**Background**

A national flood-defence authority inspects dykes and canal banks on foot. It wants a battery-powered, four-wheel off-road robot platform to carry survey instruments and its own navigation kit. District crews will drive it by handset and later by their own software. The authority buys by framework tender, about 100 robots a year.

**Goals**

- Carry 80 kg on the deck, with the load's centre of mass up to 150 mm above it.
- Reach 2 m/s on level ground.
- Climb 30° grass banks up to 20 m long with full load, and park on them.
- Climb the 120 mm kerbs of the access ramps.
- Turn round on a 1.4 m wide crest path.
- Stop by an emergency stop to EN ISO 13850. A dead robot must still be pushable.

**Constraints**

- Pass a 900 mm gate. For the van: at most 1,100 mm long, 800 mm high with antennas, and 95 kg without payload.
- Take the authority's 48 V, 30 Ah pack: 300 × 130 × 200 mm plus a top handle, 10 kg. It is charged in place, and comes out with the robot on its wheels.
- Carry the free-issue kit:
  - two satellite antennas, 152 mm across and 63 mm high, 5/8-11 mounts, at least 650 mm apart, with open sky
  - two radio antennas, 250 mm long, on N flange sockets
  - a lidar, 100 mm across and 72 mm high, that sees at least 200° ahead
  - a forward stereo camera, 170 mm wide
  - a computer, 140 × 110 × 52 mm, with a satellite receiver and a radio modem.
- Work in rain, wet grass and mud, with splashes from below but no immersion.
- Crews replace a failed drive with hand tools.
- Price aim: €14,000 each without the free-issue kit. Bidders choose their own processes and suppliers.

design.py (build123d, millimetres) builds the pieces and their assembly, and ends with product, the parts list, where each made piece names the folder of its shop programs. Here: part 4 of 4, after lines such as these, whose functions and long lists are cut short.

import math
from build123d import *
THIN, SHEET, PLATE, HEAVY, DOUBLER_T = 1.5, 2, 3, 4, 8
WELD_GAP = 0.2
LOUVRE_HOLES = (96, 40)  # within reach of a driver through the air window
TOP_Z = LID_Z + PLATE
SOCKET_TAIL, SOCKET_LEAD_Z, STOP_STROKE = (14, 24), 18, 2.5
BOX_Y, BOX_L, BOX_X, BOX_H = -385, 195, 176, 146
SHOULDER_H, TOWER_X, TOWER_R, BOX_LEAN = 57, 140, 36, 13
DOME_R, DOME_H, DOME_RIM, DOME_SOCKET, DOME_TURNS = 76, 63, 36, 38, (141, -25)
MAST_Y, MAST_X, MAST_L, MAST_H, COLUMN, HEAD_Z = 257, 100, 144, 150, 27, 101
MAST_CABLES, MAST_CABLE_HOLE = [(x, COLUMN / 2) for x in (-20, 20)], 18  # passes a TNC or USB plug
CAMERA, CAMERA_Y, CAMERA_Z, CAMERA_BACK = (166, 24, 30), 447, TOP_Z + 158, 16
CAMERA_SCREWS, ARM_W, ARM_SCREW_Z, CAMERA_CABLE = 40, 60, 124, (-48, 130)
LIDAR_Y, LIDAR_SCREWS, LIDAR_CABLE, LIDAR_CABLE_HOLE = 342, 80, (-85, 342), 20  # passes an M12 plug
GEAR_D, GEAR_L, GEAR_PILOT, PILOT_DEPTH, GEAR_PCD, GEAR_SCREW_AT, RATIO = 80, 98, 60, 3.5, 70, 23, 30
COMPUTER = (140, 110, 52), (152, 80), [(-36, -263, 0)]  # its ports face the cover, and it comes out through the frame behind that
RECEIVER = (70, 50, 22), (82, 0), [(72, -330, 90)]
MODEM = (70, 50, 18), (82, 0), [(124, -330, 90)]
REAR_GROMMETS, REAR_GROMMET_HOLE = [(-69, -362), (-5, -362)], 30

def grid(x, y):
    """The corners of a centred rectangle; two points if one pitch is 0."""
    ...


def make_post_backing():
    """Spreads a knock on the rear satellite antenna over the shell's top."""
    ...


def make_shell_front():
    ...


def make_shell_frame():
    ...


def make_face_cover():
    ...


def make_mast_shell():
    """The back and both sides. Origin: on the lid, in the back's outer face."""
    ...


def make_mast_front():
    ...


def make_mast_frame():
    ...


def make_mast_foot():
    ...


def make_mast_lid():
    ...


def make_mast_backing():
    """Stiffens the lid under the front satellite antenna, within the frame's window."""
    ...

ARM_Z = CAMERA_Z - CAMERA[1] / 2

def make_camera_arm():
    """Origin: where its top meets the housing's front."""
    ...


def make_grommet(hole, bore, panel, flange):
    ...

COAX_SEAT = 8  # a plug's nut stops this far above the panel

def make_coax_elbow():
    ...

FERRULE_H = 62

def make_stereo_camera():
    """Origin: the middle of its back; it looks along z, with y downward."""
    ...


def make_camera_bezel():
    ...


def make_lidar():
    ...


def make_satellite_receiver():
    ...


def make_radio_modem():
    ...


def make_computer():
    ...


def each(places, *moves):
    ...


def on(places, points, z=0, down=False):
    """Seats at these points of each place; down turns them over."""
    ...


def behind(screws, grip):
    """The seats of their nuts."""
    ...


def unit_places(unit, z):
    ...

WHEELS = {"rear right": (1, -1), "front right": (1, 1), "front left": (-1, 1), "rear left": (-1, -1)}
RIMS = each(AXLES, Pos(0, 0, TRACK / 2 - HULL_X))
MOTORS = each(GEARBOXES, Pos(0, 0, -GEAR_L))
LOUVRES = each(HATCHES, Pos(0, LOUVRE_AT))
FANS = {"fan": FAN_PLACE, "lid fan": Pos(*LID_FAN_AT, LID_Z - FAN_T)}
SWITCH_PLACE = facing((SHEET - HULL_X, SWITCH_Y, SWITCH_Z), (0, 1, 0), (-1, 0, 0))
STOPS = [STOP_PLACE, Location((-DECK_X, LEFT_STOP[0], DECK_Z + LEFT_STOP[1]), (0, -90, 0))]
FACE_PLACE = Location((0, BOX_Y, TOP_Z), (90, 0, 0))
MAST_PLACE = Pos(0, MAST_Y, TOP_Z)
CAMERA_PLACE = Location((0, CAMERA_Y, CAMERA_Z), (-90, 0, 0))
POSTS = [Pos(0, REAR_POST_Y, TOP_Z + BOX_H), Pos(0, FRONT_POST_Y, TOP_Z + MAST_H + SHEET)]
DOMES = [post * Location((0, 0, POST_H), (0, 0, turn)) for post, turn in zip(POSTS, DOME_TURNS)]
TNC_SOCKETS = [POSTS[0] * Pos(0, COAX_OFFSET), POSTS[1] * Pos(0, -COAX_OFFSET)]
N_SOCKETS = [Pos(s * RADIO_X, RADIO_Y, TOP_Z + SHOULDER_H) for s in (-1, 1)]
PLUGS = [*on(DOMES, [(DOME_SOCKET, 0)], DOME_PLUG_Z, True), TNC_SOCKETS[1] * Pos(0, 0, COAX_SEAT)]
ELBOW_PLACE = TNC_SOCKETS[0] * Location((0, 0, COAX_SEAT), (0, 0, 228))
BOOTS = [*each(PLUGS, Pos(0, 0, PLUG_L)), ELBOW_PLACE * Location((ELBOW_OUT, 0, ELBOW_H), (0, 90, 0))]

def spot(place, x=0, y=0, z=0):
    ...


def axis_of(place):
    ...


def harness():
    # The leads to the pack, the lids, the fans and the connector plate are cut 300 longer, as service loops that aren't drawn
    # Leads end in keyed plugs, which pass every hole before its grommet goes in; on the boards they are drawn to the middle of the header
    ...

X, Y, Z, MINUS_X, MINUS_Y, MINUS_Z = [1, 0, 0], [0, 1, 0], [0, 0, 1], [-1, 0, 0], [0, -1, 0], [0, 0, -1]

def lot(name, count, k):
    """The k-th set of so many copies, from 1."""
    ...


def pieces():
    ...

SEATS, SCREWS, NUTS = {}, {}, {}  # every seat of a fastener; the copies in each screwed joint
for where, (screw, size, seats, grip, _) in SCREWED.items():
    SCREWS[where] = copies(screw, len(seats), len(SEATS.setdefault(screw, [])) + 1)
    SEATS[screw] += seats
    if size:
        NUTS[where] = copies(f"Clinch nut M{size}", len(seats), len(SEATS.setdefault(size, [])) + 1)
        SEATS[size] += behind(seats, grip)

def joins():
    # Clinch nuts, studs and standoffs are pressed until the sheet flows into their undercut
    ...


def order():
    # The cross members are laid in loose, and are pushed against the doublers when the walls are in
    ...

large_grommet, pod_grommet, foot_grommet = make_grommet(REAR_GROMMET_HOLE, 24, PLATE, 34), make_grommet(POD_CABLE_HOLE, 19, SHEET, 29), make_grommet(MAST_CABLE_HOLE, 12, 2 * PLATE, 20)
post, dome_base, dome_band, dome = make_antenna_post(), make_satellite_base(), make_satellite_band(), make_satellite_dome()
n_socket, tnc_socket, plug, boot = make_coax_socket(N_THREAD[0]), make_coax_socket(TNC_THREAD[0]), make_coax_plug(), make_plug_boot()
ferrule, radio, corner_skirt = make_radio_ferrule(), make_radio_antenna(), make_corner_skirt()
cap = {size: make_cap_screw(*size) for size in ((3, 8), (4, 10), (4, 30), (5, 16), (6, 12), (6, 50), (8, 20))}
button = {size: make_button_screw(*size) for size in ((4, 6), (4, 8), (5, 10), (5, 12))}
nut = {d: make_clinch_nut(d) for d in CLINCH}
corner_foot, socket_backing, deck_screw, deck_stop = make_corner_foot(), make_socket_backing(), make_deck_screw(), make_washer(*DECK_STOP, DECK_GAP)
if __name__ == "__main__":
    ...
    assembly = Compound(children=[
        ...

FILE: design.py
        Location((0, BOX_Y + BOX_L + WELD_GAP, TOP_Z), (90 + BOX_LEAN, 0, 0)) * make_shell_front(),  # Shell front-1
        FACE_PLACE * Pos(0, 0, -THIN) * make_shell_frame(),  # Shell frame-1
        FACE_PLACE * make_face_cover(),  # Face cover-1
        unit_places(COMPUTER, TOP_Z)[0] * make_computer(),  # Computer-1
        unit_places(RECEIVER, TOP_Z)[0] * make_satellite_receiver(),  # Satellite receiver-1
        unit_places(MODEM, TOP_Z)[0] * make_radio_modem(),  # Radio modem-1
        *[Location((x, y, TOP_Z)) * large_grommet for x, y in REAR_GROMMETS],  # Large grommet
        MAST_PLACE * make_mast_shell(),  # Mast shell-1
        MAST_PLACE * make_mast_front(),  # Mast front-1
        MAST_PLACE * make_mast_foot(),  # Mast foot-1
        MAST_PLACE * Pos(0, 0, MAST_H - PLATE) * make_mast_frame(),  # Mast frame-1
        MAST_PLACE * Pos(0, 0, MAST_H) * make_mast_lid(),  # Mast lid-1
        *[at * foot_grommet for at in on([MAST_PLACE], MAST_CABLES, PLATE)],  # Foot grommet
        Location((*LIDAR_CABLE, TOP_Z)) * make_grommet(LIDAR_CABLE_HOLE, 5, PLATE, 23),  # Small grommet-1
        MAST_PLACE * Location((CAMERA_CABLE[0], MAST_L, CAMERA_CABLE[1]), (-90, 0, 0)) * make_grommet(MAST_CABLE_HOLE, 4, THIN, 21),  # Mast grommet-1
        Location((0, MAST_Y + MAST_L, ARM_Z)) * make_camera_arm(),  # Camera arm-1
        CAMERA_PLACE * make_stereo_camera(),  # Stereo camera-1
        CAMERA_PLACE * Pos(0, 0, CAMERA_BACK) * make_camera_bezel(),  # Camera bezel-1
        Location((0, LIDAR_Y, TOP_Z)) * make_lidar(),  # Lidar-1
        *[at * post for at in POSTS],  # Antenna post
        behind(POSTS, THIN)[0] * make_post_backing(),  # Post backing-1
        MAST_PLACE * Pos(0, 0, MAST_H - HEAVY) * make_mast_backing(),  # Mast backing-1
        *[at * socket_backing for at in behind(N_SOCKETS, THIN)],  # Socket backing
        *[behind([at], t + HEAVY)[0] * cap[8, 20] for at, t in zip(POSTS, (THIN, SHEET))],  # Post screw
        *[at * dome_base for at in DOMES],  # Satellite base
        *[at * dome_band for at in each(DOMES, Pos(0, 0, DOME_RIM))],  # Satellite band
        *[at * dome for at in each(DOMES, Pos(0, 0, DOME_RIM + 4.5))],  # Satellite dome
        *[at * tnc_socket for at in TNC_SOCKETS],  # TNC socket
        *[at * plug for at in PLUGS],  # Coax plug
        ELBOW_PLACE * make_coax_elbow(),  # Coax elbow-1
        *[at * boot for at in BOOTS],  # Plug boot
        *[at * n_socket for at in N_SOCKETS],  # N socket
        *[at * ferrule for at in each(N_SOCKETS, Pos(0, 0, COAX_SEAT))],  # Radio ferrule
        *[at * radio for at in each(N_SOCKETS, Pos(0, 0, COAX_SEAT + FERRULE_H))],  # Radio antenna

        *[at * cap[6, 12] for at in SEATS["Cap screw M6"]],  # Cap screw M6
        *[at * deck_screw for at in SEATS["Deck screw"]],  # Deck screw
        *[at * button[5, 12] for at in SEATS["Lid screw"]],  # Lid screw
        *[at * button[5, 10] for at in SEATS["Button screw M5"]],  # Button screw M5
        *[at * button[4, 8] for at in SEATS["Button screw M4"]],  # Button screw M4
        *[at * button[4, 6] for at in on(LOUVRES, grid(*LOUVRE_HOLES), -THIN, True)],  # Louvre screw
        *[at * cap[4, 10] for at in SEATS["Unit screw"]],  # Unit screw
        *[at * cap[4, 30] for at in SEATS["Fan screw"]],  # Fan screw
        *[at * cap[3, 8] for at in SEATS["Cap screw M3"]],  # Cap screw M3
        *[at * nut[3] for at in SEATS[3]],  # Clinch nut M3
        *[at * nut[4] for at in SEATS[4]],  # Clinch nut M4
        *[at * nut[5] for at in SEATS[5]],  # Clinch nut M5
        *[at * nut[6] for at in SEATS[6]],  # Clinch nut M6
    ])

    numbered = list(enumerate(WHEELS, 1))
    turning = ("Axle", "Locknut", "Inner spacer", "Drive key", "Hub key", "Hub", "Hub washer", "Hub bolt", "Rim", "Tyre", "Valve stem", "Gearbox output")
    product = {
        "name": "Four-wheel off-road robot platform",
        "yearly": 100,
        "pieces": pieces(),
        "bodies": {
            "chassis": ["Hull tub-1"],
            **{f"{name} wheel": [*[f"{part}-{k}" for part in turning], *lot("Bearing inner ring", 2, k), *lot("Wheel bolt", 4, k)] for k, name in numbered},
            **{f"{name} rotor": [f"Motor rotor-{k}", f"Gearbox input-{k}", f"Clamp screw-{k}"] for k, name in numbered},
            "fan": ["Fan rotor-1"], "lid fan": ["Fan rotor-2"], "stop button": ["Stop button-1"], "left stop button": ["Stop button-2"], "main switch": ["Switch knob-1"],
        },
        "joins": joins(),
        "joints": [
            *[{"name": f"{name} {part}", "type": "hinge", "on": "chassis", "moves": f"{name} {part}", "at": list(spot(places[k - 1])), "axis": MINUS_X}
              for part, places in (("wheel", RIMS), ("rotor", MOTORS)) for k, name in numbered],
            *[{"name": name, "type": "hinge", "on": "chassis", "moves": name, "at": list(spot(at)), "axis": axis_of(at)} for name, at in FANS.items()],
            *[{"name": name, "type": "slide", "on": "chassis", "moves": name, "at": list(spot(at)), "axis": axis_of(at), "range": [-STOP_STROKE, 0],
               "holds_by": [f"Stop switch-{k}", f"Stop button-{k}"]}  # it latches in its switch; the twist that frees it is left out
              for k, (name, at) in enumerate(zip(("stop button", "left stop button"), STOPS), 1)],
            {"name": "main switch", "type": "hinge", "on": "chassis", "moves": "main switch", "at": list(spot(SWITCH_PLACE)), "axis": axis_of(SWITCH_PLACE), "range": [0, 90],
             "holds_by": ["Main switch-1", "Switch knob-1"]},
        ],
        "couples": [{"follows": f"{name} rotor", "drive": f"{name} wheel", "ratio": RATIO, "between": [f"Gearbox input-{k}", f"Gearbox output-{k}"], "unit": True} for k, name in numbered],
        # 1.27 N m x 30 x 0.92 = 35 N m up to 3000 rpm, and 100 N m at the drives' limit of 29 A; 3600 rpm / 30 = 720 degrees a second = 2 m/s, where 400 W give 29 N m
        "drives": [{"joint": f"{name} wheel", "by": [f"Motor stator-{k}", f"Motor rotor-{k}"], "rated": 35, "peak": 100, "speed": 720, "brake": True} for k, name in numbered],
        "rolls": {"along": Y, "wheels": [[f"{name} wheel", f"Tyre-{k}"] for k, name in numbered]},
        "tools": [{"on": "Front lid-1", "at": [0, 30, TOP_Z], "payload_kg": 80}],
        "carries": [{"on": ["Front lid-1", "Rear lid-1"], "newtons": 785}],
        # 48 V, 40 A (the drives limit it to 100 A), 10 mm2: battery, 60 A fuse, main switch, contactor, both servo drives; back by the bus bar.
        # 54.6 V, 10 A: from the two-pole M20 socket in the left wall, through a 15 A fuse beside the pack, to the charge port of its protection board.
        # 48 V, 6 A: from the contactor's input stud by a short 6 mm2 link to a 10 A fuse, then in 1.5 mm2 to the distribution board, which fuses every converter and outlet and the contactor's coil.
        # Precharge, 1.2 A: from that board through a 2 A fuse and a 6 mm2 link to the contactor's output stud. The controller switches it on for 1 s at most, and closes the contactor only if the bus has risen.
        # 24 V, 5 A: brakes and drive enables, both fans, accessory socket.
        # 12 V, 8 A: computer, lidar (through its interface box), accessory socket.  5 V, 5 A: controller, handset receiver, inertial unit, accessory socket.
        # Each motor (orange, 2.5 mm2, 29 A peak), brake (yellow) and encoder (green) has its own lead to its channel of the rear or front drive.
        # The two stop buttons are in series on the distribution board, so their leads may change places.
        # Their first contacts break the contactor's coil and the precharge, their second the brakes' and enables' 24 V, which the controller senses. That 24 V also drops whenever the contactor does.
        # To push a dead robot, 24 V on the accessory socket's fifth contact lifts all four brakes through the drives' forced-release inputs: from any outside battery, or bridged from the socket's own 24 V.
        # While that contact is live, the distribution board signals a stop to the controller, so the robot can't be driven with its brakes forced open.
        # Each drive's chopper feeds its own resistor on the hull's floor (white, with the thermal switch's pair). It holds the bus at 55 V, so that braking never overcharges a full pack.
        # The thermal switches open at 120 C, which the floor's coat bears; on a long descent with a full pack, or if one opens, the controller slows down.
        # Down anything steeper than 20 degrees it holds the robot to 0.25 m/s, whatever the pack's charge, so that it doesn't tip.
        # No lead fits a wrong header of its board: the 24, 12 and 5 V converters have VH plugs of 4, 6 and 7 ways, the coil and the handset receiver PH plugs, and RS232 a five-way XH.
        # CAN (violet): controller to both drives and the pack. RS232: controller to computer.
        # The computer serves the pod's three sockets, the camera, the lidar's interface box, the satellite receiver and the modem; coaxial leads reach all five antennas.
        "cables": harness(),
        "order": order(),
        "show": [*[{"move": {"roll": roll, **dict.fromkeys(FANS, turned)}, "seconds": seconds} for roll, turned, seconds in ((1100, 3000, 2.5), (-300, 6000, 2.5), (0, 7200, 1))],
                 {"move": {"stop button": -STOP_STROKE}, "seconds": 0.4}],
        "spec": {"size": [782, 974, None], "grams": 84000, "volts": 48, "watts": 1600},
    }
